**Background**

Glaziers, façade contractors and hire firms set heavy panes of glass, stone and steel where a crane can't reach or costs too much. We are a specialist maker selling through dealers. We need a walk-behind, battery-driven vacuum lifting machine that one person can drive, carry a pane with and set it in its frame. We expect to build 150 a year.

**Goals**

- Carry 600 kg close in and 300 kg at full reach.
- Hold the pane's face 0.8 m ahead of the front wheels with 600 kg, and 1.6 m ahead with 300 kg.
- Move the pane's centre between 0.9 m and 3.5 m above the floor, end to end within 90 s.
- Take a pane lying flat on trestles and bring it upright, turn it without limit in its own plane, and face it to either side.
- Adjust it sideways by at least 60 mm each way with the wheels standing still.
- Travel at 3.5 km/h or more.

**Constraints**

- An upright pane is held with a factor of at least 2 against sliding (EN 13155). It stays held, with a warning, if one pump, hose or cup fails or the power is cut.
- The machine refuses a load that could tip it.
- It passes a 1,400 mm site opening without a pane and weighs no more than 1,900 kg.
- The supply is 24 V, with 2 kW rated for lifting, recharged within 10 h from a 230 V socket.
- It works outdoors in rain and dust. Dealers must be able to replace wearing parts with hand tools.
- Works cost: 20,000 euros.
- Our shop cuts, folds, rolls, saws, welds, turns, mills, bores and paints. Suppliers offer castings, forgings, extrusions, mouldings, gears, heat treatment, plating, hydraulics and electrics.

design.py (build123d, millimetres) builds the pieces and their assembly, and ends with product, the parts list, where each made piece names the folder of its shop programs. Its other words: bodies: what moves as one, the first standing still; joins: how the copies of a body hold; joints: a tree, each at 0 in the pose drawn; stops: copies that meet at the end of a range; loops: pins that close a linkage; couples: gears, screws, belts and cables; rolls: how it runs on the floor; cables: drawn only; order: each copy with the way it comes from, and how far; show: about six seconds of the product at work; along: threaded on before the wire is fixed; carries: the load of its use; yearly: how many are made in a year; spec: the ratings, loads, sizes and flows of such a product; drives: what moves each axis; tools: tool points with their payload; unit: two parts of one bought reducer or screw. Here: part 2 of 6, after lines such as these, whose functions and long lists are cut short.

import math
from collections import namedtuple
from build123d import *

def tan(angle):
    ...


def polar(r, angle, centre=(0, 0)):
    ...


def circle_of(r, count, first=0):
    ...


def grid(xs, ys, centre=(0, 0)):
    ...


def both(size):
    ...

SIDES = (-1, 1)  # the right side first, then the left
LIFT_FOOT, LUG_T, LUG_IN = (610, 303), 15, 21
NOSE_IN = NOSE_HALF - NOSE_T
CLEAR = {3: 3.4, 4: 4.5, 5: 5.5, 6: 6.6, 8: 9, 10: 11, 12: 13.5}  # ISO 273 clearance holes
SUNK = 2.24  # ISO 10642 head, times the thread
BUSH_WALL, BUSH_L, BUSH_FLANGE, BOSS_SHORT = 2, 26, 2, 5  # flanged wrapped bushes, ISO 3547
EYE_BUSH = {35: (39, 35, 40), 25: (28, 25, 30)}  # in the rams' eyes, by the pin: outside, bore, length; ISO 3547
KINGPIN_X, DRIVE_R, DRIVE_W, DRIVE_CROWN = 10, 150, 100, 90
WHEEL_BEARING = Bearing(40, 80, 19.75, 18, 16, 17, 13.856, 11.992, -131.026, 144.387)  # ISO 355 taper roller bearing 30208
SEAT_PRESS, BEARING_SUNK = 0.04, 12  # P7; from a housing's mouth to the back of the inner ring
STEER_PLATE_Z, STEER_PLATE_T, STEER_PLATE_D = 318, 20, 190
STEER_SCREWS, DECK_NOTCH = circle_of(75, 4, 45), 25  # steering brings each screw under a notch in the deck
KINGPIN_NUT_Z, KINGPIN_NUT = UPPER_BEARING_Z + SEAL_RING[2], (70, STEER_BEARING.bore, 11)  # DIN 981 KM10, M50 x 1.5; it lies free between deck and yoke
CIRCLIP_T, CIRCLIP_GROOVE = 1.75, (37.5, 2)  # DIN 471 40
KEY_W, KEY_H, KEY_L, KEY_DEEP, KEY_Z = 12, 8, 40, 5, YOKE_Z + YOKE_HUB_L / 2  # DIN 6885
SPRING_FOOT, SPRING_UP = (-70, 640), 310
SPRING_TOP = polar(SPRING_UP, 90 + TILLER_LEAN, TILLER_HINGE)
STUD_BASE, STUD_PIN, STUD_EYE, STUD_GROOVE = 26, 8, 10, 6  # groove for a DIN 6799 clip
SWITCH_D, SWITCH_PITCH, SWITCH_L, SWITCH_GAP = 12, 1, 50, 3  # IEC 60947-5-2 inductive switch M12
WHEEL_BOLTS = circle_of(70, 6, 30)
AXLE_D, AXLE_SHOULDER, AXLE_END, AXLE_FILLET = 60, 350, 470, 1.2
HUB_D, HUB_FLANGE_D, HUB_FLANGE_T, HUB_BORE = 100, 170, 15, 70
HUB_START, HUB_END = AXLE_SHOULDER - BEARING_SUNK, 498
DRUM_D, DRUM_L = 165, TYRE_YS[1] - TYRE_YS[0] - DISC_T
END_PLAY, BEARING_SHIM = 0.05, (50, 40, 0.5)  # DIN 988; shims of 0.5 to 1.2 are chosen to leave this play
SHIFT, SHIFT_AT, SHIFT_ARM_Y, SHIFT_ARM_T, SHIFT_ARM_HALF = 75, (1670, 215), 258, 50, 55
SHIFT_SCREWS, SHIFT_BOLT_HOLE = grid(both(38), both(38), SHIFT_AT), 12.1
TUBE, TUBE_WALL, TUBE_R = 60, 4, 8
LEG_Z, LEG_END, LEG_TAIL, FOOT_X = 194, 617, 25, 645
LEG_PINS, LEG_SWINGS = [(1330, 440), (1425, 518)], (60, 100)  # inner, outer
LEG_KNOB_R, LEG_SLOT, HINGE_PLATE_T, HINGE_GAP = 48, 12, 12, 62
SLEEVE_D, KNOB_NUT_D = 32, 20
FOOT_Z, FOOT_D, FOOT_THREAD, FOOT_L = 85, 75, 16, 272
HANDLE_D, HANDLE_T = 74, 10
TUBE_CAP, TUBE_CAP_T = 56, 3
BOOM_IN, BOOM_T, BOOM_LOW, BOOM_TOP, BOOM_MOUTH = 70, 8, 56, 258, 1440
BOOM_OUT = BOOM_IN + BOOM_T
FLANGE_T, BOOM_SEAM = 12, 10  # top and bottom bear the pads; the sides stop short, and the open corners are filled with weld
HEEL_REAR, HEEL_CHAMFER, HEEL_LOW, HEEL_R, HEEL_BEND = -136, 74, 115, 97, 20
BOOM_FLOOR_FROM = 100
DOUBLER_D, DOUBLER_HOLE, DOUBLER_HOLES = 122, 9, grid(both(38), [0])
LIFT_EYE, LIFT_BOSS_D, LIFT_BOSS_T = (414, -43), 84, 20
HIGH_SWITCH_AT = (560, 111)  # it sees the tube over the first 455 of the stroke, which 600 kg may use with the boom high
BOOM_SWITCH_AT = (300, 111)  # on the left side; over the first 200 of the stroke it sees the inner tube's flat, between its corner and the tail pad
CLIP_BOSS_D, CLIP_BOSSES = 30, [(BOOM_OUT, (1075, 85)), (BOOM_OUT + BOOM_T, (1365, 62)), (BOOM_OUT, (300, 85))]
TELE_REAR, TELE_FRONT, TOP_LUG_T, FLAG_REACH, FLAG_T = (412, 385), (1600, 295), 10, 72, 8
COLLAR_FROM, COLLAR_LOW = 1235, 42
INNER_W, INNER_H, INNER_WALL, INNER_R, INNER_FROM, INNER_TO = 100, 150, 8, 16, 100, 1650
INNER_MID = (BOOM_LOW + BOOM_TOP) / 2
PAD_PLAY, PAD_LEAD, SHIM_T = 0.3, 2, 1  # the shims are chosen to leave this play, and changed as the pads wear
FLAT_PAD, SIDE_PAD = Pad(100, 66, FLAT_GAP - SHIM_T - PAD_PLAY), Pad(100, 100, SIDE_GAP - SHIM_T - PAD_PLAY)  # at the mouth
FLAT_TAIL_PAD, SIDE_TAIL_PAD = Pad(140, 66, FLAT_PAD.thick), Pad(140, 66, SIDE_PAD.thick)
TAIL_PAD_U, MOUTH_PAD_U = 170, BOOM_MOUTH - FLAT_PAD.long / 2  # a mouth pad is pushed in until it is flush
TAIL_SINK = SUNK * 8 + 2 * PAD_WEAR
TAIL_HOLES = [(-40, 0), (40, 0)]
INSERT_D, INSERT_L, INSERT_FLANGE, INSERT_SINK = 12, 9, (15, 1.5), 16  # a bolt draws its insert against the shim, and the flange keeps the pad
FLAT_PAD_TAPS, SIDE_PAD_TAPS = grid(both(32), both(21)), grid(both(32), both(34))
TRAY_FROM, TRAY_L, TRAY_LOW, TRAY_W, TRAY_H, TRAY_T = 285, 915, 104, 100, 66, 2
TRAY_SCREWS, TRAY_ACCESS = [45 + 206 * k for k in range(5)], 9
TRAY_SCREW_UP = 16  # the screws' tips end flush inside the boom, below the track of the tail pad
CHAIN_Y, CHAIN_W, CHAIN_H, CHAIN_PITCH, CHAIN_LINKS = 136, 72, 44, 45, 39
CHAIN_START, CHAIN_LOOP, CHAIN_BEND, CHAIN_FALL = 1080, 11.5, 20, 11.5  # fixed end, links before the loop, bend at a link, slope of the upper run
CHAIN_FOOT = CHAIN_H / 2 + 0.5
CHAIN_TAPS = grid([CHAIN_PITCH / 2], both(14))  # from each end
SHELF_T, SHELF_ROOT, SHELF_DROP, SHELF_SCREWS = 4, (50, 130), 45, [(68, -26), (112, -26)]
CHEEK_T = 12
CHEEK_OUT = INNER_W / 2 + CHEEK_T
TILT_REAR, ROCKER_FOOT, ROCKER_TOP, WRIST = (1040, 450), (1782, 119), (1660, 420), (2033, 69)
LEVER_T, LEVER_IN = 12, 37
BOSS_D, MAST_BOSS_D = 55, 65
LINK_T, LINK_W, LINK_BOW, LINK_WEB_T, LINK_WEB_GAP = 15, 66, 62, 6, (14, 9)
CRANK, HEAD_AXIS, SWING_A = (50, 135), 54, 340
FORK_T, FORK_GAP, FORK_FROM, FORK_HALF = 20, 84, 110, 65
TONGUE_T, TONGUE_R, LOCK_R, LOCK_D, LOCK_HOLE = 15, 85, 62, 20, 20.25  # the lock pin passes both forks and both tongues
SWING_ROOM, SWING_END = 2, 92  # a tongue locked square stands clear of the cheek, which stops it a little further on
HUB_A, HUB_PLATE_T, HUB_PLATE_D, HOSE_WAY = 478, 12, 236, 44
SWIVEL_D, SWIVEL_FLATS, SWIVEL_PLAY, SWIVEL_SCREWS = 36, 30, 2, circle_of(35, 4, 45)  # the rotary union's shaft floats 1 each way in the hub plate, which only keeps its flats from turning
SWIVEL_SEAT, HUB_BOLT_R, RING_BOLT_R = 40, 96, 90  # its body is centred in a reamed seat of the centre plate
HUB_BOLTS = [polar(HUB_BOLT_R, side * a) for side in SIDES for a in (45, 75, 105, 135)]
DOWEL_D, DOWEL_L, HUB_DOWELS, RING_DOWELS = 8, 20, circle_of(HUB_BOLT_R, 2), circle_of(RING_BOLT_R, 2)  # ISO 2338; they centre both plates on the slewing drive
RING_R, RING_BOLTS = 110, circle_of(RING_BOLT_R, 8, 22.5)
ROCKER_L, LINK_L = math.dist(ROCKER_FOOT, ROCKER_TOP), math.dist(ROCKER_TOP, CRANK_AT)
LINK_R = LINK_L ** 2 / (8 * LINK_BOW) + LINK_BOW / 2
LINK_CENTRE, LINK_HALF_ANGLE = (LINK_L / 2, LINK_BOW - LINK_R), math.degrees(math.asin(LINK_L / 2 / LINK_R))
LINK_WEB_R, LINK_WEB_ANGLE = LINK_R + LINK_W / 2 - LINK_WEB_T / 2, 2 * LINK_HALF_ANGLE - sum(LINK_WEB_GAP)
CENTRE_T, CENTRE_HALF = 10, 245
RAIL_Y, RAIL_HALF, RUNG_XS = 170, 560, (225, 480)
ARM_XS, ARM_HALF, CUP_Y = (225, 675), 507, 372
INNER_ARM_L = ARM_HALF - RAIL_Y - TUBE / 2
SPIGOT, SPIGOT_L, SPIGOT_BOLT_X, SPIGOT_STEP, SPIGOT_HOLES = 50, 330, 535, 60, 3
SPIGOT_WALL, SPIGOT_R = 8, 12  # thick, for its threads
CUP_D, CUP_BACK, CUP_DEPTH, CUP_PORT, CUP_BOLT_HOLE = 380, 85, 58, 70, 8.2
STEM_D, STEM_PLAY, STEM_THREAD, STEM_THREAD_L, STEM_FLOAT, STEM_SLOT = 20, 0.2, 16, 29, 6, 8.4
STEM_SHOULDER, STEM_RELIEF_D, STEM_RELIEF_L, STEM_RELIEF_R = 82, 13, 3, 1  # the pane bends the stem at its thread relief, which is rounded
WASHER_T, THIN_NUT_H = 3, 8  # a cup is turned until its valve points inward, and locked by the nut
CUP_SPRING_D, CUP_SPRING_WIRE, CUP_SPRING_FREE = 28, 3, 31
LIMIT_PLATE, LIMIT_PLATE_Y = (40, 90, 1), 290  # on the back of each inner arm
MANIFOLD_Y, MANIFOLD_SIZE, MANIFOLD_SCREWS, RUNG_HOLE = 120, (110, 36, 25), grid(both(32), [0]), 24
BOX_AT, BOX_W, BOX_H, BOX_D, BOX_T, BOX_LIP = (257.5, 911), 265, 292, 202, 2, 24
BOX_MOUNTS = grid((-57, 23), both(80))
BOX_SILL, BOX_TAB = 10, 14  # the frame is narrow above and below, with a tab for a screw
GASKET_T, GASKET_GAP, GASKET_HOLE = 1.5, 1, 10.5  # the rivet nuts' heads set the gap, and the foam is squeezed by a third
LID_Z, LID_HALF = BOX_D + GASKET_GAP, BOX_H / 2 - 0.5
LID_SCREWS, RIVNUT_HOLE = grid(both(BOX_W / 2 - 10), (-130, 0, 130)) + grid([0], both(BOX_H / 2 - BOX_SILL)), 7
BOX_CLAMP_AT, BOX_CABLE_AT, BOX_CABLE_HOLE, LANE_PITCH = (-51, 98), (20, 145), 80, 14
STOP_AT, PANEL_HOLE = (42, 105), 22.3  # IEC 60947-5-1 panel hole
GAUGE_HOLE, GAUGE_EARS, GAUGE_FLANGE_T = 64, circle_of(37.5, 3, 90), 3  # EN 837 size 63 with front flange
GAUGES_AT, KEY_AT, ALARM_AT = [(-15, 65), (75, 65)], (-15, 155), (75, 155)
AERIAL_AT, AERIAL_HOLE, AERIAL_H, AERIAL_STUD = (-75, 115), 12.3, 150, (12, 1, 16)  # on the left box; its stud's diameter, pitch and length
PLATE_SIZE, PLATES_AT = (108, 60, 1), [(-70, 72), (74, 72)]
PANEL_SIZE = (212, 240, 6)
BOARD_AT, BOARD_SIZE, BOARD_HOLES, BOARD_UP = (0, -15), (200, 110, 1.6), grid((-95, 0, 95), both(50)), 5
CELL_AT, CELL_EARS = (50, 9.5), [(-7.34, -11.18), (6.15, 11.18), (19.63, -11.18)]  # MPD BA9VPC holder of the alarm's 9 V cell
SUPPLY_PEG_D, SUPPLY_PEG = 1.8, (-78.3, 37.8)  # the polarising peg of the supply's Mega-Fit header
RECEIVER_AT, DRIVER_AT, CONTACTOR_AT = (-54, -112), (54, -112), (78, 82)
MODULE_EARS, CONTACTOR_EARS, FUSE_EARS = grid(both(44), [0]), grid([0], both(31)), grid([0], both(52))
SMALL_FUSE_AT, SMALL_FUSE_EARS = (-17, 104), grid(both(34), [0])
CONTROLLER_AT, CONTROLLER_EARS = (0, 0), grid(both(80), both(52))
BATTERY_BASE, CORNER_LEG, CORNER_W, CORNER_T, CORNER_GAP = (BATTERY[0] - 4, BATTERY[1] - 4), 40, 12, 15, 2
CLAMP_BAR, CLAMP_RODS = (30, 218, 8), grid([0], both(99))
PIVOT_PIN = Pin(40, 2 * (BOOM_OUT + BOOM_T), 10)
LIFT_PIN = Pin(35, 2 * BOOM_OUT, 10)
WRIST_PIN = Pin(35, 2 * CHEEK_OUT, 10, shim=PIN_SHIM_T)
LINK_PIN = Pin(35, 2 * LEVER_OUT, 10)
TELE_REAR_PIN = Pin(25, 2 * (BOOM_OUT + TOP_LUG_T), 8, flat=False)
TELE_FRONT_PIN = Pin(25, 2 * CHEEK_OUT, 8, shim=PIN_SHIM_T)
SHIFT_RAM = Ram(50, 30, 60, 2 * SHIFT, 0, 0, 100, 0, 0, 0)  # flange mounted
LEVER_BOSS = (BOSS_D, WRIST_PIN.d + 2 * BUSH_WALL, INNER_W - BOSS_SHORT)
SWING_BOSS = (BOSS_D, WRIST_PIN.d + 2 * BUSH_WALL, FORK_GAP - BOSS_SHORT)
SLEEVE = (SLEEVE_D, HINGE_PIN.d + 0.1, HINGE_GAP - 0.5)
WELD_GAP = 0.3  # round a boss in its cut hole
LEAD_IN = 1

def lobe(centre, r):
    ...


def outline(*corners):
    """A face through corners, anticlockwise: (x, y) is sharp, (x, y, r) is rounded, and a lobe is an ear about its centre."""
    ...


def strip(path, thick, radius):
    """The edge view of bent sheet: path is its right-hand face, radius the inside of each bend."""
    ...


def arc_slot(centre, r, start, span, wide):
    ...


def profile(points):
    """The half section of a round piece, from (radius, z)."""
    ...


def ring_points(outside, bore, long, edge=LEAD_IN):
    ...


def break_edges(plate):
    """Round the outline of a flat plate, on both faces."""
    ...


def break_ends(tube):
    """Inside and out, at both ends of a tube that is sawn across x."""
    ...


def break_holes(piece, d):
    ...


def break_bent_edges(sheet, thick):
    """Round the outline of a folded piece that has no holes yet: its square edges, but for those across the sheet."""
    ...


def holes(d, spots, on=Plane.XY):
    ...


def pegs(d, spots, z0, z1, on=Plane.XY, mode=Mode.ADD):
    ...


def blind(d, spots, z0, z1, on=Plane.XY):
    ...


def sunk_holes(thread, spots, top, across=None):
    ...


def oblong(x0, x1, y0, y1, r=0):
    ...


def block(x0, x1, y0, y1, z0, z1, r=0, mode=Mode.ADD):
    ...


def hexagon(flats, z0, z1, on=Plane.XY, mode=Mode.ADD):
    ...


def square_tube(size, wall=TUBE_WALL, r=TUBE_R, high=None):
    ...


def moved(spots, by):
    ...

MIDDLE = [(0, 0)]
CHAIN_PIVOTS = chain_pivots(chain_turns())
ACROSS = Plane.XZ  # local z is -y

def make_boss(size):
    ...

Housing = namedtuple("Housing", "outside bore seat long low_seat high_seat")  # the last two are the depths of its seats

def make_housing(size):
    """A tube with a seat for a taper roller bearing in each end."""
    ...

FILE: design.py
WHEEL_HUB = Housing(HUB_D, HUB_BORE, WHEEL_BEARING.outside - SEAT_PRESS, HUB_END - HUB_START, BEARING_SUNK + WHEEL_BEARING.wide, HUB_END - AXLE_END + WHEEL_BEARING.wide)


def make_wheel_hub():
    return make_housing(WHEEL_HUB)


BEARING_SPACER = (48, WHEEL_BEARING.bore + 0.2, AXLE_END + END_PLAY - AXLE_SHOULDER - 2 * WHEEL_BEARING.cone - BEARING_SHIM[2])


def make_bearing_spacer():
    """The cap clamps both cones against it and its shim."""
    return make_boss(BEARING_SPACER)


def make_wheel_flange():
    with BuildPart() as plate:
        pegs(HUB_FLANGE_D, MIDDLE, 0, HUB_FLANGE_T)
        holes(HUB_D + WELD_GAP, MIDDLE)
        holes(12, WHEEL_BOLTS)
    return plate.part


WHEEL_DRUM = (DRUM_D, HUB_D + 1, DRUM_L)


def make_wheel_spacer():
    with BuildPart() as drum:
        revolve(profile(ring_points(*WHEEL_DRUM)), Axis.Z)
        holes(CLEAR[12], WHEEL_BOLTS)
    return drum.part


# ================================================================ Stabilisers
def make_leg(pin):
    """The hinge is the origin; the foot lies toward -x."""
    with BuildPart() as tube:
        extrude(Plane.YZ.offset(LEG_END - pin[0]) * square_tube(TUBE), pin[0] - LEG_END + LEG_TAIL)
        break_ends(tube)
        holes(SLEEVE_D + WELD_GAP, [(0, 0), (FOOT_X - pin[0], 0)])
        holes(KNOB_NUT_D + WELD_GAP, [(-LEG_KNOB_R, 0)])
    return tube.part


def make_inner_leg():
    return make_leg(LEG_PINS[0])


def make_outer_leg():
    return make_leg(LEG_PINS[1])


def make_leg_sleeve():
    return make_boss(SLEEVE)


FOOT_NUT, KNOB_NUT = (SLEEVE_D, FOOT_THREAD, TUBE), (KNOB_NUT_D, 10, TUBE)


def make_foot_nut():
    return make_boss(FOOT_NUT)


def make_knob_nut():
    return make_boss(KNOB_NUT)


def make_tube_cap():
    with BuildPart() as cap:
        extrude(oblong(*both(TUBE_CAP / 2), *both(TUBE_CAP / 2), TUBE_R - (TUBE - TUBE_CAP) / 2), TUBE_CAP_T)
    return cap.part


def make_foot_handle():
    with BuildPart() as star:
        extrude(outline(*[corner for k in range(4) for corner in (lobe(polar(HANDLE_D / 2 - 7, 90 * k), 7), (*polar(15, 90 * k + 45), 10))]), HANDLE_T)
        holes(FOOT_THREAD, MIDDLE)
    return star.part


# ================================================================ Outer boom
HEEL = [(BOOM_MOUTH, BOOM_TOP), (HEEL_REAR + HEEL_CHAMFER, BOOM_TOP), (HEEL_REAR, BOOM_TOP - HEEL_CHAMFER), (HEEL_REAR, HEEL_LOW)]
TRAY_TAPS = [(TRAY_FROM + u, TRAY_LOW + TRAY_SCREW_UP) for u in TRAY_SCREWS]
SIDE_PAD_HOLES, FLAT_PAD_HOLES = moved(SIDE_PAD_TAPS, (MOUTH_PAD_U, INNER_MID)), moved(FLAT_PAD_TAPS, (MOUTH_PAD_U, 0))
FLAG_TAP = (TELE_REAR[0], TELE_REAR[1] - FLAG_REACH)


def make_boom_side():
    low, top, rear, knee = BOOM_LOW + BOOM_SEAM, BOOM_TOP - BOOM_SEAM, HEEL_REAR + BOOM_SEAM, BOOM_SEAM * tan(22.5)
    bend = HEEL_BEND + FLANGE_T - BOOM_SEAM
    with BuildPart() as plate:
        extrude(outline((BOOM_MOUTH, top), (HEEL[1][0] + knee, top, bend), (rear, HEEL[2][1] - knee, bend), (rear, HEEL_LOW), lobe((0, 0), HEEL_R), (140, 52, 40), (305, 52, 30), lobe(LIFT_EYE, 48), (540, low, 40),
                        (BOOM_MOUTH, low)), BOOM_T)
        holes(SWITCH_D, [BOOM_SWITCH_AT, HIGH_SWITCH_AT])
        holes(PIVOT_PIN.d, MIDDLE)
        holes(LIFT_PIN.d, [LIFT_EYE])
        holes(CLEAR[8], SIDE_PAD_HOLES)
        holes(6, TRAY_TAPS)
        break_edges(plate)
    return plate.part


def make_boom_top(dressed=True):
    with BuildPart() as sheet:
        extrude(ACROSS * strip(HEEL, FLANGE_T, HEEL_BEND), BOOM_IN, both=True)
        if dressed:
            break_bent_edges(sheet, FLANGE_T)
        holes(CLEAR[8], FLAT_PAD_HOLES)
    return sheet.part


def make_boom_bottom():
    with BuildPart() as plate:
        extrude(oblong(BOOM_FLOOR_FROM, BOOM_MOUTH, -BOOM_IN, BOOM_IN), FLANGE_T)
        holes(CLEAR[8], FLAT_PAD_HOLES)
        break_edges(plate)
    return plate.part


def make_pivot_doubler():
    with BuildPart() as plate:
        pegs(DOUBLER_D, MIDDLE, 0, BOOM_T)
        holes(PIVOT_PIN.d, MIDDLE)
        holes(DOUBLER_HOLE, DOUBLER_HOLES)
    return plate.part


def make_lift_boss():
    with BuildPart() as plate:
        pegs(LIFT_BOSS_D, MIDDLE, 0, LIFT_BOSS_T)
        holes(LIFT_PIN.d, MIDDLE)
    return plate.part


def make_clip_boss():
    with BuildPart() as plate:
        pegs(CLIP_BOSS_D, MIDDLE, 0, BOOM_T)
        holes(10, MIDDLE)
    return plate.part


def make_top_lug():
    with BuildPart() as plate:
        extrude(outline((270, 208, 12), (485, 208, 12), lobe(TELE_REAR, 46), (335, 290, 50), (270, 262, 12)), TOP_LUG_T)
        holes(TELE_REAR_PIN.d, [TELE_REAR])
        holes(8, [FLAG_TAP])
    return plate.part


def make_collar_side():
    with BuildPart() as plate:
        extrude(oblong(COLLAR_FROM, BOOM_MOUTH, COLLAR_LOW, BOOM_TOP + BOOM_T, 5), BOOM_T)
        holes(CLEAR[8], SIDE_PAD_HOLES)
    return plate.part


def make_collar_flat():
    with BuildPart() as plate:
        extrude(oblong(COLLAR_FROM, BOOM_MOUTH, -BOOM_OUT, BOOM_OUT), BOOM_T)
        holes(CLEAR[8], FLAT_PAD_HOLES)
    return plate.part


def make_pad(pad, taps=()):
    """Its sliding face is on top. A mouth pad takes four inserts; a tail pad takes two countersunk screws."""
    with BuildPart() as piece:
        block(*both(pad.long / 2), *both(pad.wide / 2), 0, pad.thick)
        chamfer(piece.edges().group_by(Axis.Z)[-1], PAD_LEAD)
        if taps:
            holes(INSERT_D, taps)
            blind(INSERT_SINK, taps, INSERT_L - INSERT_FLANGE[1], pad.thick)
        else:
            sunk_holes(8, TAIL_HOLES, pad.thick, TAIL_SINK)
    return piece.part


def make_flat_tail_pad():
    return make_pad(FLAT_TAIL_PAD)


def make_side_tail_pad():
    return make_pad(SIDE_TAIL_PAD)


def make_flat_mouth_pad():
    return make_pad(FLAT_PAD, FLAT_PAD_TAPS)


def make_side_mouth_pad():
    return make_pad(SIDE_PAD, SIDE_PAD_TAPS)


def make_shim(pad, spots):
    with BuildPart() as shim:
        block(*both(pad.long / 2), *both(pad.wide / 2), 0, SHIM_T, 3)
        holes(CLEAR[8], spots)
    return shim.part


def make_tail_shim():
    return make_shim(FLAT_TAIL_PAD, TAIL_HOLES)


def make_flat_mouth_shim():
    return make_shim(FLAT_PAD, FLAT_PAD_TAPS)


def make_side_mouth_shim():
    return make_shim(SIDE_PAD, SIDE_PAD_TAPS)


CHAIN_TRAY_HOLES = [(CHAIN_START - TRAY_FROM - x, BOOM_OUT - CHAIN_Y + y) for x, y in CHAIN_TAPS]
TRAY_PATH = [(-TRAY_W, TRAY_H), (-TRAY_W, 0), (0, 0), (0, TRAY_H)]


def make_chain_tray(dressed=True):
    """The boom's side is y = 0."""
    spots = [(u, TRAY_SCREW_UP) for u in TRAY_SCREWS]
    with BuildPart() as tray:
        extrude(Plane.YZ * strip(TRAY_PATH, TRAY_T, TRAY_T), TRAY_L)
        if dressed:
            break_bent_edges(tray, TRAY_T)
        holes(CLEAR[6], spots, ACROSS)
        blind(TRAY_ACCESS, spots, TRAY_W / 2, TRAY_W, ACROSS)
        holes(CLEAR[6], CHAIN_TRAY_HOLES)
        if dressed:
            break_holes(tray, TRAY_ACCESS)
    return tray.part


# ================================================================ Inner boom and tilt linkage
TAIL_TAPS = moved(TAIL_HOLES, (TAIL_PAD_U, 0))


def make_inner_tube():
    with BuildPart() as tube:
        extrude(Plane.YZ.offset(INNER_FROM) * square_tube(INNER_W, INNER_WALL, INNER_R, INNER_H), INNER_TO - INNER_FROM)
        holes(8, TAIL_TAPS)
        holes(8, TAIL_TAPS, ACROSS)
    return tube.part


CHEEK_PINS = [TILT_REAR, ROCKER_FOOT, WRIST]
SHELF_TAPS = [polar(down - CHAIN_FOOT, 90 - CHAIN_FALL, polar(ahead, -CHAIN_FALL, CHAIN_PIVOTS[-1])) for ahead, down in SHELF_SCREWS]


def make_nose_cheek():
    rear = BOOM_MOUTH + 10
    with BuildPart() as plate:
        extrude(outline((rear, 80, 10), (1660, 80, 100), (1900, 15, 100), lobe(WRIST, 62), (1890, 205, 100), (1783, 318, 40), (1640, 335, 40), (1545, 400, 40), (1520, 470, 40),
                        lobe(TILT_REAR, 46), (1400, 372, 60), (rear, 300, 40)), CHEEK_T)
        holes(WRIST_PIN.d, CHEEK_PINS)
        holes(TELE_FRONT_PIN.d, [TELE_FRONT])
        holes(8, SHELF_TAPS)
        break_edges(plate)
    return plate.part


SHELF_HOLES = [(-x, y - CHAIN_Y) for x, y in CHAIN_TAPS]
SHELF_PATH = [(-CHEEK_OUT, -SHELF_DROP), (-CHEEK_OUT, 0), (-CHAIN_Y - CHAIN_W / 2, 0)]


def make_chain_shelf():
    """The chain's moving end is at x = 0, and the shelf's top at z = 0; y is from the boom's middle."""
    near, far, (rear, front) = SHELF_PATH[-1][0], CHAIN_W / 2 - CHAIN_Y, SHELF_ROOT
    with BuildPart() as shelf:
        extrude(Plane.YZ * strip(SHELF_PATH, SHELF_T, SHELF_T), front, both=True)
        extrude(outline((-rear, near, 8), (rear, near, 20), (front, far), (front, 0), (rear, 0), (rear, far, 6), (-rear, far, 8)), -SHELF_DROP, mode=Mode.INTERSECT)
        holes(CLEAR[6], SHELF_HOLES)
        holes(CLEAR[8], SHELF_SCREWS, ACROSS)
    return shelf.part


def make_rocker_plate():
    with BuildPart() as plate:
        extrude(outline(lobe((0, 0), 43), lobe((ROCKER_L, 0), 36)), LEVER_T)
        holes(BOSS_D + WELD_GAP, MIDDLE)
        holes(LINK_PIN.d, [(ROCKER_L, 0)])
        break_edges(plate)
    return plate.part


def make_lever_boss():
    return make_boss(LEVER_BOSS)


LINK_EYES, LINK_SEAT = [(0, 0), (LINK_L, 0)], LINK_PIN.d + 2 * BUSH_WALL


def make_link_plate():
    with BuildPart() as plate:
        with BuildSketch():
            add(arc_slot(LINK_CENTRE, LINK_R, 90 - LINK_HALF_ANGLE, 2 * LINK_HALF_ANGLE, LINK_W))
        extrude(amount=LINK_T)
        holes(LINK_SEAT, LINK_EYES)
        break_edges(plate)
    return plate.part


def make_link_web():
    with BuildPart() as web:
        with BuildSketch(Plane.YZ):
            Rectangle(LINK_WEB_T, 2 * LUG_IN)
        revolve(axis=Axis((0, LINK_WEB_R, 0), (0, 0, 1)), revolution_arc=LINK_WEB_ANGLE)
    return web.part


# ================================================================ Wrist
FORK_LOW, FORK_HIGH = HEAD_AXIS - FORK_GAP / 2, HEAD_AXIS + FORK_GAP / 2


def make_wrist_cheek():
    """Its front end is the stop of the swing."""
    front, under = SWING_A - TONGUE_R - SWING_ROOM, FORK_LOW - FORK_T
    with BuildPart() as plate:
        extrude(outline(lobe((0, 0), 52), (FORK_FROM, under - 14, 10), (FORK_FROM, FORK_LOW), (front, FORK_LOW), (front, FORK_HIGH), (FORK_FROM, FORK_HIGH), (FORK_FROM, FORK_HIGH + FORK_T + 10, 10), lobe(CRANK, 38)), LEVER_T)
        holes(BOSS_D + WELD_GAP, MIDDLE)
        holes(LINK_PIN.d, [CRANK])
        break_edges(plate)
    return plate.part


FORK_LOCK = (SWING_A - LOCK_R, 0)


def make_fork_plate():
    with BuildPart() as plate:
        extrude(outline((FORK_FROM, -FORK_HALF, 6), lobe((SWING_A, 0), FORK_HALF), (FORK_FROM, FORK_HALF, 6)), FORK_T)
        holes(WRIST_PIN.d, [(SWING_A, 0)])
        holes(LOCK_HOLE, [FORK_LOCK])
    return plate.part


TONGUE_L, TONGUE_LOCKS = HUB_A - HUB_PLATE_T - SWING_A, [polar(LOCK_R, a) for a in (90, 180, 270)]


def make_tongue_plate():
    with BuildPart() as plate:
        extrude(outline((TONGUE_L, -TONGUE_R), (TONGUE_L, TONGUE_R), lobe((0, 0), TONGUE_R)), TONGUE_T)
        holes(BOSS_D + WELD_GAP, MIDDLE)
        holes(LOCK_HOLE, TONGUE_LOCKS)
    return plate.part


def make_swing_boss():
    return make_boss(SWING_BOSS)


def make_hub_plate():
    with BuildPart() as plate:
        pegs(HUB_PLATE_D, MIDDLE, 0, HUB_PLATE_T)
        block(*both((SWIVEL_FLATS + SWIVEL_PLAY) / 2), *both((SWIVEL_D + SWIVEL_PLAY) / 2), 0, HUB_PLATE_T, 3, Mode.SUBTRACT)
        holes(CLEAR[12], HUB_BOLTS)
        holes(DOWEL_D, HUB_DOWELS)
    return plate.part


# ================================================================ Cup frame; each tube runs along x, with z toward the pane
MANIFOLD_TAPS = [(x, side * MANIFOLD_Y) for side in SIDES for x, _ in MANIFOLD_SCREWS]


def make_centre_plate():
    with BuildPart() as plate:
        extrude(oblong(*both(CENTRE_HALF), *both(RAIL_Y + TUBE / 2 - 10), 10), CENTRE_T)
        holes(SWIVEL_SEAT, MIDDLE)
        holes(CLEAR[12], RING_BOLTS)
        holes(DOWEL_D, RING_DOWELS)
        holes(5, MANIFOLD_TAPS + SWIVEL_SCREWS)
        break_edges(plate)
    return plate.part


RAIL_HOLES = grid(both(SPIGOT_BOLT_X), [0])


def make_rail():
    with BuildPart() as tube:
        extrude(Plane.YZ * square_tube(TUBE), RAIL_HALF, both=True)
        break_ends(tube)
        blind(CLEAR[8], RAIL_HOLES, -TUBE, 0, ACROSS)
    return tube.part


RUNG_HALF = RAIL_Y - TUBE / 2


def make_rung():
    with BuildPart() as tube:
        extrude(Plane.YZ * square_tube(TUBE), RUNG_HALF, both=True)
        holes(RUNG_HOLE, MIDDLE, ACROSS)
    return tube.part


INNER_ARM_CUPS, OUTER_ARM_CUPS = [(CUP_Y, 0)], grid(both(CUP_Y), [0])


def make_inner_arm():
    with BuildPart() as tube:
        extrude(Plane.YZ.offset(ARM_HALF - INNER_ARM_L) * square_tube(TUBE), INNER_ARM_L)
        break_ends(tube)
        holes(STEM_D, INNER_ARM_CUPS)
        break_holes(tube, STEM_D)
        holes(CUP_BOLT_HOLE, INNER_ARM_CUPS, ACROSS)
    return tube.part


def make_outer_arm():
    with BuildPart() as tube:
        extrude(Plane.YZ * square_tube(TUBE), ARM_HALF, both=True)
        break_ends(tube)
        holes(STEM_D, OUTER_ARM_CUPS)
        break_holes(tube, STEM_D)
        holes(CUP_BOLT_HOLE, OUTER_ARM_CUPS + MIDDLE, ACROSS)
    return tube.part


def make_limit_plate():
    """States the 300 kg that the inner four cups may carry."""
    with BuildPart() as plate:
        extrude(oblong(*both(LIMIT_PLATE[0] / 2), *both(LIMIT_PLATE[1] / 2), 3), LIMIT_PLATE[2])
    return plate.part


SPIGOT_BOLTS = [(ARM_XS[1] - TUBE / 2 - SPIGOT_BOLT_X + SPIGOT_STEP * k, 0) for k in range(SPIGOT_HOLES)]


def make_spigot():
    with BuildPart() as tube:
        extrude(Plane.YZ * square_tube(SPIGOT, SPIGOT_WALL, SPIGOT_R), SPIGOT_L)
        blind(8, SPIGOT_BOLTS, -SPIGOT, 0, ACROSS)
    return tube.part


def stem_points():
    r, thread, end = (STEM_D - STEM_PLAY) / 2, STEM_THREAD / 2, STEM_SHOULDER + STEM_THREAD_L
    relief = [(STEM_RELIEF_D / 2, STEM_SHOULDER, STEM_RELIEF_R), (STEM_RELIEF_D / 2, STEM_SHOULDER + STEM_RELIEF_L, STEM_RELIEF_R), (thread, STEM_SHOULDER + STEM_RELIEF_L)]
    return [(0, 0), (r - LEAD_IN, 0), (r, LEAD_IN), (r, STEM_SHOULDER), *relief, (thread, end - 1.5), (thread - 1.5, end), (0, end)]


STEM_SLOT_ENDS = (TUBE / 2 + (STEM_SLOT - 8) / 2, TUBE / 2 + STEM_FLOAT)


def make_cup_stem():
    """The slot lets the cup give on its cross bolt."""
    with BuildPart() as stem:
        revolve(profile(stem_points()), Axis.Z)
        with BuildSketch(Plane.YZ), Locations((0, sum(STEM_SLOT_ENDS) / 2)):
            SlotCenterToCenter(STEM_SLOT_ENDS[1] - STEM_SLOT_ENDS[0], STEM_SLOT, rotation=90)
        extrude(amount=STEM_D, both=True, mode=Mode.SUBTRACT)
    return stem.part


def make_cup_spring():
    with BuildPart() as spring:
        pegs(CUP_SPRING_D, MIDDLE, 0, CUP_BACK - TUBE)
        holes(CUP_SPRING_D - 2 * CUP_SPRING_WIRE, MIDDLE)
    return spring.part


# ================================================================ Boxes
BOX_PATH = [(-BOX_W / 2, BOX_D), (-BOX_W / 2, 0), (BOX_W / 2, 0), (BOX_W / 2, BOX_D)]


def make_box_shell(dressed=True):
    with BuildPart() as shell:
        extrude(ACROSS * strip(BOX_PATH, BOX_T, BOX_T), BOX_H / 2, both=True)
        if dressed:
            break_bent_edges(shell, BOX_T)
        blind(CLEAR[8], BOX_MOUNTS, 0, BOX_T)
        blind(CLEAR[6], [BOX_CLAMP_AT], -BOX_W / 2, 0, Plane.YZ)
    return shell.part


def box_opening():
    half, up = BOX_W / 2 - BOX_LIP, BOX_H / 2 - BOX_SILL
    edge = [(half, up, 2), (BOX_TAB, up, 3), (BOX_TAB, up - BOX_TAB, 8), (-BOX_TAB, up - BOX_TAB, 8), (-BOX_TAB, up, 3), (-half, up, 2)]
    return outline(*edge, *[(-x, -y, r) for x, y, r in edge])


def make_box_frame():
    with BuildPart() as frame:
        block(*both(BOX_W / 2 - BOX_T), *both(BOX_H / 2), 0, BOX_T)
        extrude(box_opening(), BOX_T, mode=Mode.SUBTRACT)
        holes(RIVNUT_HOLE, LID_SCREWS)
        break_edges(frame)
    return frame.part


def make_lid_gasket():
    with BuildPart() as gasket:
        block(*both(BOX_W / 2), *both(LID_HALF), 0, GASKET_T, 2)
        extrude(box_opening(), GASKET_T, mode=Mode.SUBTRACT)
        holes(GASKET_HOLE, LID_SCREWS)
    return gasket.part


GAUGE_HOLES = [spot for gauge in GAUGES_AT for spot in moved(GAUGE_EARS, gauge)]


def make_box_end(*openings):
    with BuildPart() as plate:
        extrude(oblong(*both(BOX_W / 2), 0, LID_Z + BOX_T, 2), BOX_T)
        for d, spots in openings:
            holes(d, spots)
    return plate.part


def make_box_bottom():
    return make_box_end((BOX_CABLE_HOLE, [BOX_CABLE_AT]))


def make_stop_box_top():
    return make_box_end((PANEL_HOLE, [STOP_AT]))


def make_gauge_box_top():
    return make_box_end((GAUGE_HOLE, GAUGES_AT), (CLEAR[3], GAUGE_HOLES), (PANEL_HOLE, [KEY_AT, ALARM_AT]), (AERIAL_HOLE, [AERIAL_AT]))


def make_box_lid():
    with BuildPart() as plate:
        extrude(oblong(*both(BOX_W / 2), *both(LID_HALF), 2), BOX_T)
        holes(CLEAR[5], LID_SCREWS)
    return plate.part


def make_data_plate():
    with BuildPart() as plate:
        extrude(oblong(*both(PLATE_SIZE[0] / 2), *both(PLATE_SIZE[1] / 2), 3), PLATE_SIZE[2])
    return plate.part


BOARD_POSTS = moved(BOARD_HOLES, BOARD_AT)

CONTROL_TAPS = moved(MODULE_EARS, RECEIVER_AT) + moved(MODULE_EARS, DRIVER_AT) + moved(CONTACTOR_EARS, CONTACTOR_AT) + moved(SMALL_FUSE_EARS, SMALL_FUSE_AT)
TRACTION_TAPS = moved(CONTROLLER_EARS, CONTROLLER_AT)


def make_panel(*taps):
    with BuildPart() as plate:
        extrude(oblong(*both(PANEL_SIZE[0] / 2), *both(PANEL_SIZE[1] / 2), 5), PANEL_SIZE[2])
        holes(CLEAR[8], BOX_MOUNTS)
        for d, spots in taps:
            holes(d, spots)
    return plate.part


def make_control_panel():
    return make_panel((5, CONTROL_TAPS), (3, BOARD_POSTS))


def make_traction_panel():
    return make_panel((5, TRACTION_TAPS))


def make_control_board():
    with BuildPart() as board:
        extrude(oblong(*both(BOARD_SIZE[0] / 2), *both(BOARD_SIZE[1] / 2)), BOARD_SIZE[2])
        holes(3.2, BOARD_HOLES)
        holes(2.3, moved(CELL_EARS, CELL_AT))
        holes(SUPPLY_PEG_D, [SUPPLY_PEG])
    return board.part


def make_battery_corner():
    """The battery's corner is the origin."""
    with BuildPart() as corner:
        extrude(outline((0, 0), (0, -CORNER_LEG), (CORNER_W, -CORNER_LEG, 3), (CORNER_W, CORNER_W, 8), (-CORNER_LEG, CORNER_W, 3), (-CORNER_LEG, 0)), CORNER_T)
    return corner.part


def make_battery_bar():
    with BuildPart() as bar:
        extrude(oblong(*both(CLAMP_BAR[0] / 2), *both(CLAMP_BAR[1] / 2), 5), CLAMP_BAR[2])
        holes(CLEAR[8], CLAMP_RODS)
        holes(5, FUSE_EARS)
    return bar.part


# ================================================================ Standard parts
def make_socket_screw(d, long):  # ISO 4762
    head, key = {3: (5.5, 2.5), 5: (8.5, 4), 6: (10, 5), 8: (13, 6), 10: (16, 8), 12: (18, 10)}[d]
    with BuildPart() as screw:
        revolve(profile([(0, -long), (d / 2 - 0.5, -long), (d / 2, 0.5 - long), (d / 2, 0), (head / 2, 0), (head / 2, 0.9 * d), (head / 2 - 0.1 * d, d), (0, d)]), Axis.Z)
        hexagon(key, 0.45 * d, d, mode=Mode.SUBTRACT)
    return screw.part


def make_button_screw(d, long):  # ISO 7380
    head, high, key = {5: (9.5, 2.75, 3), 6: (10.5, 3.3, 4), 8: (14, 4.4, 5)}[d]
    with BuildPart() as screw:
        revolve(profile([(0, -long), (d / 2, -long), (d / 2, 0), (head / 2, 0), (head / 2, 0.2 * high), (0.38 * head, 0.72 * high), (0.62 * key, high), (0, high)]), Axis.Z)
        hexagon(key, 0.35 * high, high, mode=Mode.SUBTRACT)
    return screw.part


def make_sunk_screw(d, long):  # ISO 10642
    with BuildPart() as screw:
        revolve(profile([(0, -long), (d / 2 - 0.8, -long), (d / 2, 0.8 - long), (d / 2, (1 - SUNK) * d / 2), (SUNK * d / 2, 0), (0, 0)]), Axis.Z)
        hexagon({8: 5, 10: 6, 12: 8}[d], -0.44 * d, 0, mode=Mode.SUBTRACT)
    return screw.part


FLATS = {3: 5.5, 6: 10, 8: 13, 10: 16, 12: 18, 16: 24, 20: 30}


def make_shoulder_screw():  # ISO 7379, 8 with M6
    with BuildPart() as screw:
        revolve(profile([(0, -TUBE - 11), (2.5, -TUBE - 11), (3, -TUBE - 10.5), (3, -TUBE), (3.99, -TUBE), (3.99, 0), (6.5, 0), (6.5, 5), (6, 5.5), (0, 5.5)]), Axis.Z)
        hexagon(4, 2.2, 5.5, mode=Mode.SUBTRACT)
    return screw.part


def make_hex_bolt(d, long):  # ISO 4017
    with BuildPart() as bolt:
        hexagon(FLATS[d], 0, {8: 5.3, 10: 6.4, 12: 7.5}[d])
        pegs(d, MIDDLE, -long, 0)
    return bolt.part


def make_lock_nut(d):  # ISO 7040
    high, collar = {3: (2.4, 4), 6: (5.2, 7), 8: (6.8, 9.2), 12: (10.8, 14.4)}[d]
    with BuildPart() as nut:
        hexagon(FLATS[d], 0, high)
        pegs(0.9 * FLATS[d], MIDDLE, high, collar)
        holes(d, MIDDLE)
    return nut.part


def make_thin_nut():  # ISO 4035 M16
    with BuildPart() as nut:
        hexagon(FLATS[16], 0, THIN_NUT_H)
        holes(16, MIDDLE)
    return nut.part


def make_ring(outside, bore, long, flange=0):
    """A bush or spacer; a flange lies under z = 0."""
    with BuildPart() as ring:
        pegs(outside, MIDDLE, 0, long)
        if flange:
            pegs(flange, MIDDLE, -BUSH_FLANGE, 0)
        holes(bore, MIDDLE)
    return ring.part


def make_stud(d, long):
    with BuildPart() as stud:
        pegs(d, MIDDLE, -long, 0)
    return stud.part


def make_dowel():  # ISO 2338
    with BuildPart() as dowel:
        pegs(DOWEL_D, MIDDLE, 0, DOWEL_L)
        chamfer(dowel.edges().filter_by(GeomType.CIRCLE), DOWEL_D / 10)
    return dowel.part


def make_insert():
    with BuildPart() as insert:
        pegs(INSERT_D, MIDDLE, -INSERT_L, 0)
        pegs(INSERT_FLANGE[0], MIDDLE, -INSERT_L, INSERT_FLANGE[1] - INSERT_L)
        holes(8, MIDDLE)
    return insert.part


RIVNUT_D = 5  # thread
RIVNUT_BODY = 6.9  # body diameter
RIVNUT_HEAD = 10  # head diameter
RIVNUT_HT = 1  # head thickness
RIVNUT_L = 13  # whole length before setting
RIVNUT_TL = 5.5  # threaded length, at the far end
RIVNUT_NECK = 5.6  # bore of the thin-walled neck


def make_rivet_nut():
    with BuildPart() as nut:
        Cylinder(RIVNUT_HEAD / 2, RIVNUT_HT, align=(Align.CENTER, Align.CENTER, Align.MIN))
        Cylinder(RIVNUT_BODY / 2, RIVNUT_L - RIVNUT_HT, align=(Align.CENTER, Align.CENTER, Align.MAX))
        chamfer(nut.faces().sort_by(Axis.Z)[0].edges(), 0.4)
        with Locations((0, 0, (RIVNUT_HT - RIVNUT_L) / 2 - 0.3)):
            with PolarLocations(RIVNUT_BODY / 2, 24):  # straight knurl
                Box(0.3, 0.06 * RIVNUT_BODY, RIVNUT_L - RIVNUT_HT - 0.6, mode=Mode.SUBTRACT)
        Cylinder(RIVNUT_D / 2, 3 * RIVNUT_L, mode=Mode.SUBTRACT)
        with Locations((0, 0, RIVNUT_HT - RIVNUT_L + RIVNUT_TL)):  # the neck that folds
            Cylinder(RIVNUT_NECK / 2, RIVNUT_L, align=(Align.CENTER, Align.CENTER, Align.MIN), mode=Mode.SUBTRACT)
    return nut.part


TAG_T, TAG_END, TAG_TUBE = 0.8, 20, 6


def make_earth_tag():
    """An insulated ring terminal; the wire leaves along +x."""
    with BuildPart() as tag:
        extrude(outline(lobe((0, 0), 6), (TAG_END - 8, -2), (TAG_END - 8, 2)), TAG_T)
        pegs(TAG_TUBE, [(0, TAG_TUBE / 2 + 0.1)], TAG_END - 11, TAG_END, Plane.YZ)
        holes(6.4, MIDDLE)
    return tag.part


def make_flanged_bush(d):
    return make_ring(d + 2 * BUSH_WALL, d, BUSH_L - BUSH_FLANGE, {35: 47, 40: 53}[d])


def make_e_clip():  # DIN 6799 6
    with BuildPart() as clip:
        pegs(12, MIDDLE, 0, 0.7)
        holes(STUD_GROOVE, MIDDLE)
        block(0, 7, -2.6, 2.6, 0, 0.7, mode=Mode.SUBTRACT)
    return clip.part


def make_key():
    with BuildPart() as key:
        with BuildSketch():
            SlotOverall(KEY_L, KEY_W)
        extrude(amount=KEY_H)
    return key.part


def make_circlip():  # DIN 471 40
    with BuildPart() as clip:
        pegs(CIRCLIP_GROOVE[0] + 7, [(-1, 0)], 0, CIRCLIP_T)
        block(18, 25, -8, 8, 0, CIRCLIP_T, 2)
        holes(CIRCLIP_GROOVE[0], MIDDLE)
        holes(2.5, grid([21.5], both(4.5)))
        block(0, 26, -1.5, 1.5, 0, CIRCLIP_T, mode=Mode.SUBTRACT)
    return clip.part


def make_shaft_nut():  # DIN 981 KM10
    outside, _, high = KINGPIN_NUT
    with BuildPart() as nut:
        revolve(profile(ring_points(*KINGPIN_NUT)), Axis.Z)
        with PolarLocations(outside / 2, 4), Locations((0, 0, high / 2)):
            Box(5, 6, high, mode=Mode.SUBTRACT)
    return nut.part


BEARING_CORNER, BEARING_ROLLER = 1.5, 9.4  # the radius at the back of each ring, and a roller's middle diameter


def make_bearing_outer_ring(size):
    slope = tan(size.angle)
    with BuildPart() as ring:
        Cylinder(size.outside / 2, size.cup, align=(Align.CENTER, Align.CENTER, Align.MIN))
        fillet(ring.edges().filter_by(GeomType.CIRCLE).sort_by(Axis.Z)[0], BEARING_CORNER)
        Cone(0.04 - size.apex * slope, 0.04 + (size.cup - size.apex) * slope, size.cup, align=(Align.CENTER, Align.CENTER, Align.MIN), mode=Mode.SUBTRACT)
    return ring.part


def make_bearing_inner_ring(size):
    taper, slope = tan(size.angle - size.lean), tan(2 * size.lean - size.angle)  # of a roller and of the raceway
    long, front = 0.68 * size.cone, size.wide - size.cone
    low, high = size.wide - 0.87 * size.cone, size.wide - 0.19 * size.cone  # the raceway lies between two ribs
    r_low, r_high = (low - size.apex) * slope + 0.05, (high - size.apex) * slope + 0.05
    cage, flare = (size.bore + size.outside) / 4 + 0.2 * BEARING_ROLLER, 0.41 * size.cone * tan(size.lean)
    with BuildPart() as ring:
        with Locations((0, 0, (low + high) / 2)):
            Cone(cage - flare, cage + flare, 0.82 * size.cone)
            Cone(cage - flare - 0.12 * BEARING_ROLLER, cage + flare - 0.12 * BEARING_ROLLER, 0.82 * size.cone, mode=Mode.SUBTRACT)
        with Locations(*[Rot(0, 0, 360 * k / size.rollers) * Pos(0, 0, size.apex) * Rot(0, size.lean, 0) * Pos(0, 0, size.reach) for k in range(size.rollers)]):
            Cone((size.reach - long / 2) * taper, (size.reach + long / 2) * taper, long)
        with BuildSketch(Plane.XZ):
            Polygon((size.bore / 2, front), (r_low + 0.12 * BEARING_ROLLER, front), (r_low + 0.12 * BEARING_ROLLER, low), (r_low, low), (r_high, high),
                    (r_high + 0.35 * BEARING_ROLLER, high), (r_high + 0.35 * BEARING_ROLLER, size.wide), (size.bore / 2, size.wide), align=None)
        revolve(axis=Axis.Z)
        fillet(ring.edges().filter_by(GeomType.CIRCLE).group_by(Axis.Z)[-1].sort_by(SortBy.RADIUS)[0], BEARING_CORNER)
    return ring.part


def make_shaft_seal(size):
    bore, out, wide = size[0] / 2, size[1] / 2, size[2]
    with BuildPart() as seal:
        revolve(profile([(bore + 1, 0), (out, 0), (out, wide), (out - 2, wide), (out - 2, 2), (bore + 3, 2), (bore + 3, wide - 1), (bore, wide - 1), (bore, wide - 3)]), Axis.Z)
    return seal.part


def make_proximity_switch():
    """Its sensing face is z = 0, and its cable leaves along +z."""
    with BuildPart() as switch:
        pegs(SWITCH_D, MIDDLE, 0, SWITCH_L - 6)
        pegs(8, MIDDLE, 0, SWITCH_L)
    return switch.part


def make_switch_nut():
    with BuildPart() as nut:
        hexagon(17, 0, 4)
        holes(SWITCH_D, MIDDLE)
    return nut.part


def make_grommet(long, wide, wall):
    with BuildPart() as ring:
        for z0, z1, over in ((-2, 0, 6), (0, wall, 0), (wall, wall + 2, 3)):
            extrude(Pos(0, 0, z0) * slot_face(long + over, wide + over), z1 - z0)
        extrude(Pos(0, 0, -2) * slot_face(long - 6, wide - 6), wall + 4, mode=Mode.SUBTRACT)
    return ring.part


LANES = [(LANE_PITCH * column, LANE_PITCH * row) for column in range(-2, 3) for row in range(-2, 3) if abs(column) + abs(row) <= 3]


def make_cable_entry():
    """Each hole has an undrawn membrane that seals and grips its cable."""
    with BuildPart() as entry:
        for z0, z1, over in ((-2, 0, 6), (0, BOX_T, 0), (BOX_T, BOX_T + 2, 3)):
            pegs(BOX_CABLE_HOLE + over, MIDDLE, z0, z1)
        holes(11.5, LANES)
    return entry.part


def slot_face(long, wide):
    if long == wide:
        return Face(Wire.make_circle(wide / 2))
    return outline(lobe(((wide - long) / 2, 0), wide / 2), lobe(((long - wide) / 2, 0), wide / 2))


# ================================================================ Rams: the rear pin lies along y at the origin, and the rod points to +x
RAM_BLOCK, RAM_BLOCK_HALF, G14 = 34, 30, 13.16  # ISO 228 G1/4
SENSOR_PITCH, LOWERING_KNOB = 40, (20, 16)
PROBE_D, PROBE_BORE, PROBE_HEAD, PROBE_PLUG = 10, 13, (48, 17), (12, 75)  # the lift ram's stroke sensor: its head's diameter and length, its plug's diameter and reach


def ram_room(ram):
    """Where the bore begins, how long the piston is and where the gland ends."""
    return ram.neck + 20, 0.6 * ram.bore, ram.closed - ram.eye / 2 - ram.nose


def ram_ports(ram):
    return [(ram.neck + 75, y, ram.tube / 2 + RAM_BLOCK) for y in both(18)]


def sensor_ports(ram):
    """In the side of the valves' block, behind the holding valves: to the piston side, then to the rod side."""
    return [Pos(ram.neck + ram.block - back, RAM_BLOCK_HALF, (ram.tube + RAM_BLOCK) / 2) * Rot(-90, 0, 0) for back in (SENSOR_PITCH, 0)]


def probe_plug(ram):
    """It points away from the valves' block."""
    return Pos(ram_room(ram)[0] - PROBE_HEAD[1] / 2, 0, 0) * OVER


def probe_head(ram, mode=Mode.ADD):
    start = ram_room(ram)[0]
    pegs(PROBE_HEAD[0], MIDDLE, start - PROBE_HEAD[1], start, Plane.YZ, mode)
    pegs(PROBE_PLUG[0], MIDDLE, 0, PROBE_PLUG[1], Plane(probe_plug(ram)), mode)


def ram_eye(ram, x, wide, to):
    pegs(ram.eye, [(x, 0)], -wide / 2, wide / 2, ACROSS)
    block(min(x, to), max(x, to), *both(min(wide, 40) / 2), *both(0.35 * ram.eye))
    hexagon(7, 0, ram.eye / 2 + 3, Plane((x, 0, 0)))  # grease nipple, DIN 71412
    pegs(6.5, [(x, 0)], 0, ram.eye / 2 + 10)
    blind(EYE_BUSH[ram.pin][0], [(x, 0)], -wide, wide, ACROSS)


def make_barrel(ram, sensed=False):
    (start, piston, front), r = ram_room(ram), ram.tube / 2
    with BuildPart() as barrel:
        pegs(ram.tube, MIDDLE, ram.neck, front, Plane.YZ)
        chamfer(barrel.edges().filter_by(GeomType.CIRCLE), 2)
        block(start, start + ram.block, *both(RAM_BLOCK_HALF), r - 18, r + RAM_BLOCK, 3)  # load-holding valves
        pegs(12, [(0, r + 12)], ram.neck + 100, front - 55, Plane.YZ)  # pipe to the rod side
        pegs(24, [(front - 55, 0)], r - 5, r + 19)
        blind(G14, [port[:2] for port in ram_ports(ram)], r + RAM_BLOCK - 13, r + RAM_BLOCK)
        blind(ram.bore, MIDDLE, start, start + piston + ram.stroke, Plane.YZ)
        blind(ram.rod + 0.1, MIDDLE, start, front, Plane.YZ)
        ram_eye(ram, 0, ram.base_wide, ram.neck + 1)
        if sensed:
            for port in sensor_ports(ram):
                blind(G14, MIDDLE, -14, 0, Plane(port))
            probe_head(ram, Mode.SUBTRACT)
            pegs(LOWERING_KNOB[0], [(ram.neck + ram.block, r + RAM_BLOCK / 2)], RAM_BLOCK_HALF, RAM_BLOCK_HALF + LOWERING_KNOB[1], ACROSS)  # lowers the boom by hand
    return barrel.part


def make_stroke_sensor(ram):
    """Its probe reaches through a magnet in the piston into the drilled rod; a keyed plug M12 leaves the barrel's foot."""
    start, piston, _ = ram_room(ram)
    with BuildPart() as sensor:
        probe_head(ram)
        pegs(PROBE_D, MIDDLE, start, start + piston + ram.stroke, Plane.YZ)
    return sensor.part


def make_rod(ram, sensed=False):
    """Drawn closed."""
    start, piston, front = ram_room(ram)
    with BuildPart() as rod:
        pegs(ram.bore - 0.1, MIDDLE, start, start + piston, Plane.YZ)
        pegs(ram.rod, MIDDLE, start, ram.closed - ram.pin / 2 - 2, Plane.YZ)
        ram_eye(ram, ram.closed, ram.rod_wide, front + 3)
        if sensed:
            blind(PROBE_BORE, MIDDLE, start, start + piston + ram.stroke + 5, Plane.YZ)
    return rod.part


ELBOW_UP, ELBOW_OUT, SENSOR_L = 11, 52, 62


def make_hose_elbow():
    """A banjo on the crimped end of its hose, which points to +x; only its hollow bolt is turned."""
    with BuildPart() as elbow:
        pegs(G14, MIDDLE, -10, 0)
        pegs(22, MIDDLE, 0, 2 * ELBOW_UP - 2)
        hexagon(19, 2 * ELBOW_UP - 2, 2 * ELBOW_UP + 4)
        pegs(12, [(0, ELBOW_UP)], 0, 20, Plane.YZ)
        pegs(17, [(0, ELBOW_UP)], 20, ELBOW_OUT, Plane.YZ)
    return elbow.part


def make_load_sensor():
    with BuildPart() as sensor:
        pegs(G14, MIDDLE, -11, 0)
        hexagon(22, 0, 10)
        pegs(21, MIDDLE, 10, SENSOR_L - 14)
        pegs(14, MIDDLE, 10, SENSOR_L)  # keyed plug M12
    return sensor.part


SHIFT_GLAND, SHIFT_PISTON, SHIFT_FLANGE_T = 50, 35, 20
SHIFT_PORTS = [(0, 42, 45), (0, 42, 225)]


def make_shift_barrel():
    """Its flange is z = 0, and the rod points to -z."""
    end = SHIFT_GLAND + SHIFT_PISTON + SHIFT_RAM.stroke
    with BuildPart() as barrel:
        block(*both(SHIFT_RAM.eye / 2), *both(SHIFT_RAM.eye / 2), 0, SHIFT_FLANGE_T, 10)
        pegs(SHIFT_RAM.tube, MIDDLE, 0, end + 20)
        pegs(22, [(0, z) for _, _, z in SHIFT_PORTS], -SHIFT_PORTS[0][1], 0, ACROSS)
        blind(SHIFT_RAM.bore, MIDDLE, SHIFT_GLAND, end)
        blind(SHIFT_RAM.rod + 0.1, MIDDLE, 0, end)
        holes(10, moved(SHIFT_SCREWS, (-SHIFT_AT[0], -SHIFT_AT[1])))
    return barrel.part


def make_shift_rod():
    shoulder, piston = NOSE_IN - SHIFT_ARM_Y, SHIFT_GLAND + SHIFT
    with BuildPart() as rod:
        pegs(SHIFT_RAM.bore - 0.1, MIDDLE, piston, piston + SHIFT_PISTON)
        pegs(SHIFT_RAM.rod, MIDDLE, shoulder, piston)
        blind(12, MIDDLE, shoulder, shoulder + 26)
    return rod.part


SPRING_L = math.dist(SPRING_FOOT, SPRING_TOP)


STRUT_L = 385  # length extended, between the eyes' middles
STRUT_STROKE = 150  # stroke
STRUT_ROD = 8  # rod diameter
STRUT_TUBE = 18  # tube diameter
STRUT_BODY = 192  # tube length
STRUT_PIN = 8.1  # hole in the eye
STRUT_EYE = 16  # eye's outer diameter
STRUT_T = 10  # eye's thickness
STRUT_END = 20  # eye's middle to its shoulder


def strut_helper(x, way):
    with BuildPart() as eye:  # a flat eye at x, its neck pointing along way
        Cylinder(STRUT_EYE / 2, STRUT_T)
        with Locations((way * (STRUT_END - 3) / 2, 0, 0)):
            Box(STRUT_END - 3, 0.8 * STRUT_EYE, STRUT_T)
        with Locations(Location((way * (STRUT_END - 1.5), 0, 0), (0, 90, 0))):
            Cylinder(0.45 * STRUT_EYE, 3)  # the round shoulder
        Cylinder(STRUT_PIN / 2, STRUT_T, mode=Mode.SUBTRACT)
    return eye.part.moved(Location((x, 0, 0)))


def make_strut_tube():
    with BuildPart() as tube:
        with Locations(Location((STRUT_END, 0, 0), (0, 90, 0))):
            Cylinder(STRUT_TUBE / 2, STRUT_BODY, align=(Align.CENTER, Align.CENTER, Align.MIN))
        fillet(tube.faces().sort_by(Axis.X)[0].edges(), 0.2 * STRUT_TUBE)
        fillet(tube.faces().sort_by(Axis.X)[-1].edges(), 0.1 * STRUT_TUBE)
        with Locations(Location((STRUT_END + STRUT_BODY - 0.6 * STRUT_TUBE, 0, 0), (0, 90, 0))):
            Torus(STRUT_TUBE / 2 + 0.6, 1.2, mode=Mode.SUBTRACT)  # the groove rolled in to hold the rod's guide
        with Locations(Location((STRUT_END + STRUT_BODY, 0, 0), (0, 90, 0))):
            Cylinder(STRUT_ROD / 2 + 0.1, STRUT_BODY - 6, align=(Align.CENTER, Align.CENTER, Align.MAX), mode=Mode.SUBTRACT)
        add(strut_helper(0, 1))
    return tube.part


def make_strut_rod():
    with BuildPart() as rod:
        with Locations(Location((STRUT_L - STRUT_END, 0, 0), (0, 90, 0))):
            Cylinder(STRUT_ROD / 2, STRUT_L - 2 * STRUT_END - 8 - STRUT_STROKE, align=(Align.CENTER, Align.CENTER, Align.MAX))  # its inner end stops short of the tube's end when pushed in
        add(strut_helper(STRUT_L, -1))
    return rod.part


# ================================================================ Wheels
DRIVE_MOTOR_D, DRIVE_FLANGE_T, DRIVE_MOTOR_END, DRIVE_BRAKE_END = 165, 14, 120, 172
DRIVE_CENTRE, LAYSHAFT = [(0, DRIVE_R)], [(0, DRIVE_R + 75)]
DUCT_W, DUCT_FLOOR, DUCT_MOUTH, DUCT_END = 32, 3, -62, 14  # the leads cross the tyre on the floor of a duct, which the steering plate closes
HOOP_D, HOOP_Y, HOOP = 12, 90, [(-30, 306), (-118, 306), (-118, 250), (-60, 210)]
DRIVE_STAGES = (-4, 6.25)  # motor to layshaft, layshaft to the ring gear on the wheel


def make_drive_case():
    """Gear case, motor and flange of the drive wheel, standing on the floor under the kingpin."""
    under, inner = STEER_PLATE_Z - DRIVE_FLANGE_T, DRIVE_W / 2 + 3
    with BuildPart() as case:
        extrude(ACROSS.offset(-inner) * outline(lobe((0, DRIVE_R), 104), (40, STEER_PLATE_Z, 8), (-40, STEER_PLATE_Z, 8)), -55)
        pegs(STEER_PLATE_D, MIDDLE, under, STEER_PLATE_Z)
        pegs(DRIVE_MOTOR_D, DRIVE_CENTRE, -inner - 1, DRIVE_MOTOR_END, ACROSS)
        block(-28, 28, -112, -64, DRIVE_R + 70, DRIVE_R + 104, 4)  # terminal box
        with BuildLine(ACROSS.offset(-HOOP_Y)):  # lifting hoop
            FilletPolyline(*HOOP, radius=18)
        with BuildSketch(Plane.YZ.offset(HOOP[0][0])), Locations((HOOP_Y, HOOP[0][1])):
            Circle(HOOP_D / 2)
        sweep()
        for d, centre, z0, z1 in ((DRIVE_MOTOR_D - 50, DRIVE_CENTRE, -inner, DRIVE_MOTOR_END - 10), (29.1, DRIVE_CENTRE, -98, 0), (121, LAYSHAFT, -96.05, -75), (30, LAYSHAFT, -76, -54.95), (12.1, LAYSHAFT, -104, -45)):
            blind(d, centre, z0, z1, ACROSS)  # the rooms of rotor and gears
        revolve(Pos(0, 0, DRIVE_R) * oblong(89, 107, inner, inner + 16), Axis((0, 0, DRIVE_R), (0, 1, 0)), mode=Mode.SUBTRACT)
        blind(10, STEER_SCREWS, under, STEER_PLATE_Z)
        block(*both(DUCT_W / 2), -STEER_PLATE_D, DUCT_END, under + DUCT_FLOOR, STEER_PLATE_Z, 5, Mode.SUBTRACT)
        block(*both(DUCT_W / 2), -STEER_PLATE_D, DUCT_MOUTH, under, STEER_PLATE_Z, mode=Mode.SUBTRACT)
    return case.part


def make_drive_rotor():
    with BuildPart() as rotor:
        pegs(DRIVE_MOTOR_D - 52, DRIVE_CENTRE, -40, DRIVE_MOTOR_END - 25, ACROSS)
        pegs(29, DRIVE_CENTRE, -97.95, DRIVE_MOTOR_END - 10.05, ACROSS)
    return rotor.part


def make_drive_gear():
    """The layshaft with its wheel and pinion, their teeth undrawn."""
    with BuildPart() as gear:
        for d, z0, z1 in ((119, -96, -76), (28, -76, -55), (12, -103, -46)):
            pegs(d, LAYSHAFT, z0, z1, ACROSS)
    return gear.part


def make_drive_brake():
    with BuildPart() as brake:
        pegs(150, DRIVE_CENTRE, DRIVE_MOTOR_END, DRIVE_MOTOR_END + 14, ACROSS)
        pegs(128, DRIVE_CENTRE, DRIVE_MOTOR_END, DRIVE_BRAKE_END - 5, ACROSS)
        pegs(12, moved(circle_of(52, 3, 60), DRIVE_CENTRE[0]), DRIVE_BRAKE_END - 6, DRIVE_BRAKE_END, ACROSS)
        pegs(10, moved(circle_of(69, 4, 45), DRIVE_CENTRE[0]), DRIVE_MOTOR_END, DRIVE_MOTOR_END + 19, ACROSS)
        blind(40, DRIVE_CENTRE, DRIVE_BRAKE_END - 12, DRIVE_BRAKE_END, ACROSS)
    return brake.part


def make_drive_rim():
    with BuildPart() as rim:
        revolve(profile([(DRIVE_MOTOR_D / 2 + 0.05, -DRIVE_W / 2 - 2.9), (90, -DRIVE_W / 2 - 2.9), (90, -DRIVE_W / 2 - 18), (106, -DRIVE_W / 2 - 18), (106, DRIVE_W / 2), (98, DRIVE_W / 2), (94, 25), (DRIVE_MOTOR_D / 2 + 0.05, 25)]), Axis.Z)
    return rim.part


def make_drive_tyre():
    """Its crown keeps the patch narrow, so that it steers lightly."""
    half = DRIVE_W / 2
    with BuildPart() as tyre:
        revolve(profile([(106, -half), (DRIVE_R - 14, -half, 8), lobe((DRIVE_R - DRIVE_CROWN, 0), DRIVE_CROWN), (DRIVE_R - 14, half, 8), (106, half)]), Axis.Z)
        for z in (*both(12), *both(30)):
            floor = DRIVE_R - 4 - z ** 2 / (2 * DRIVE_CROWN)
            revolve(profile([(floor, z - 2), (DRIVE_R + 1, z - 3), (DRIVE_R + 1, z + 3), (floor, z + 2)]), Axis.Z, mode=Mode.SUBTRACT)
    return tyre.part
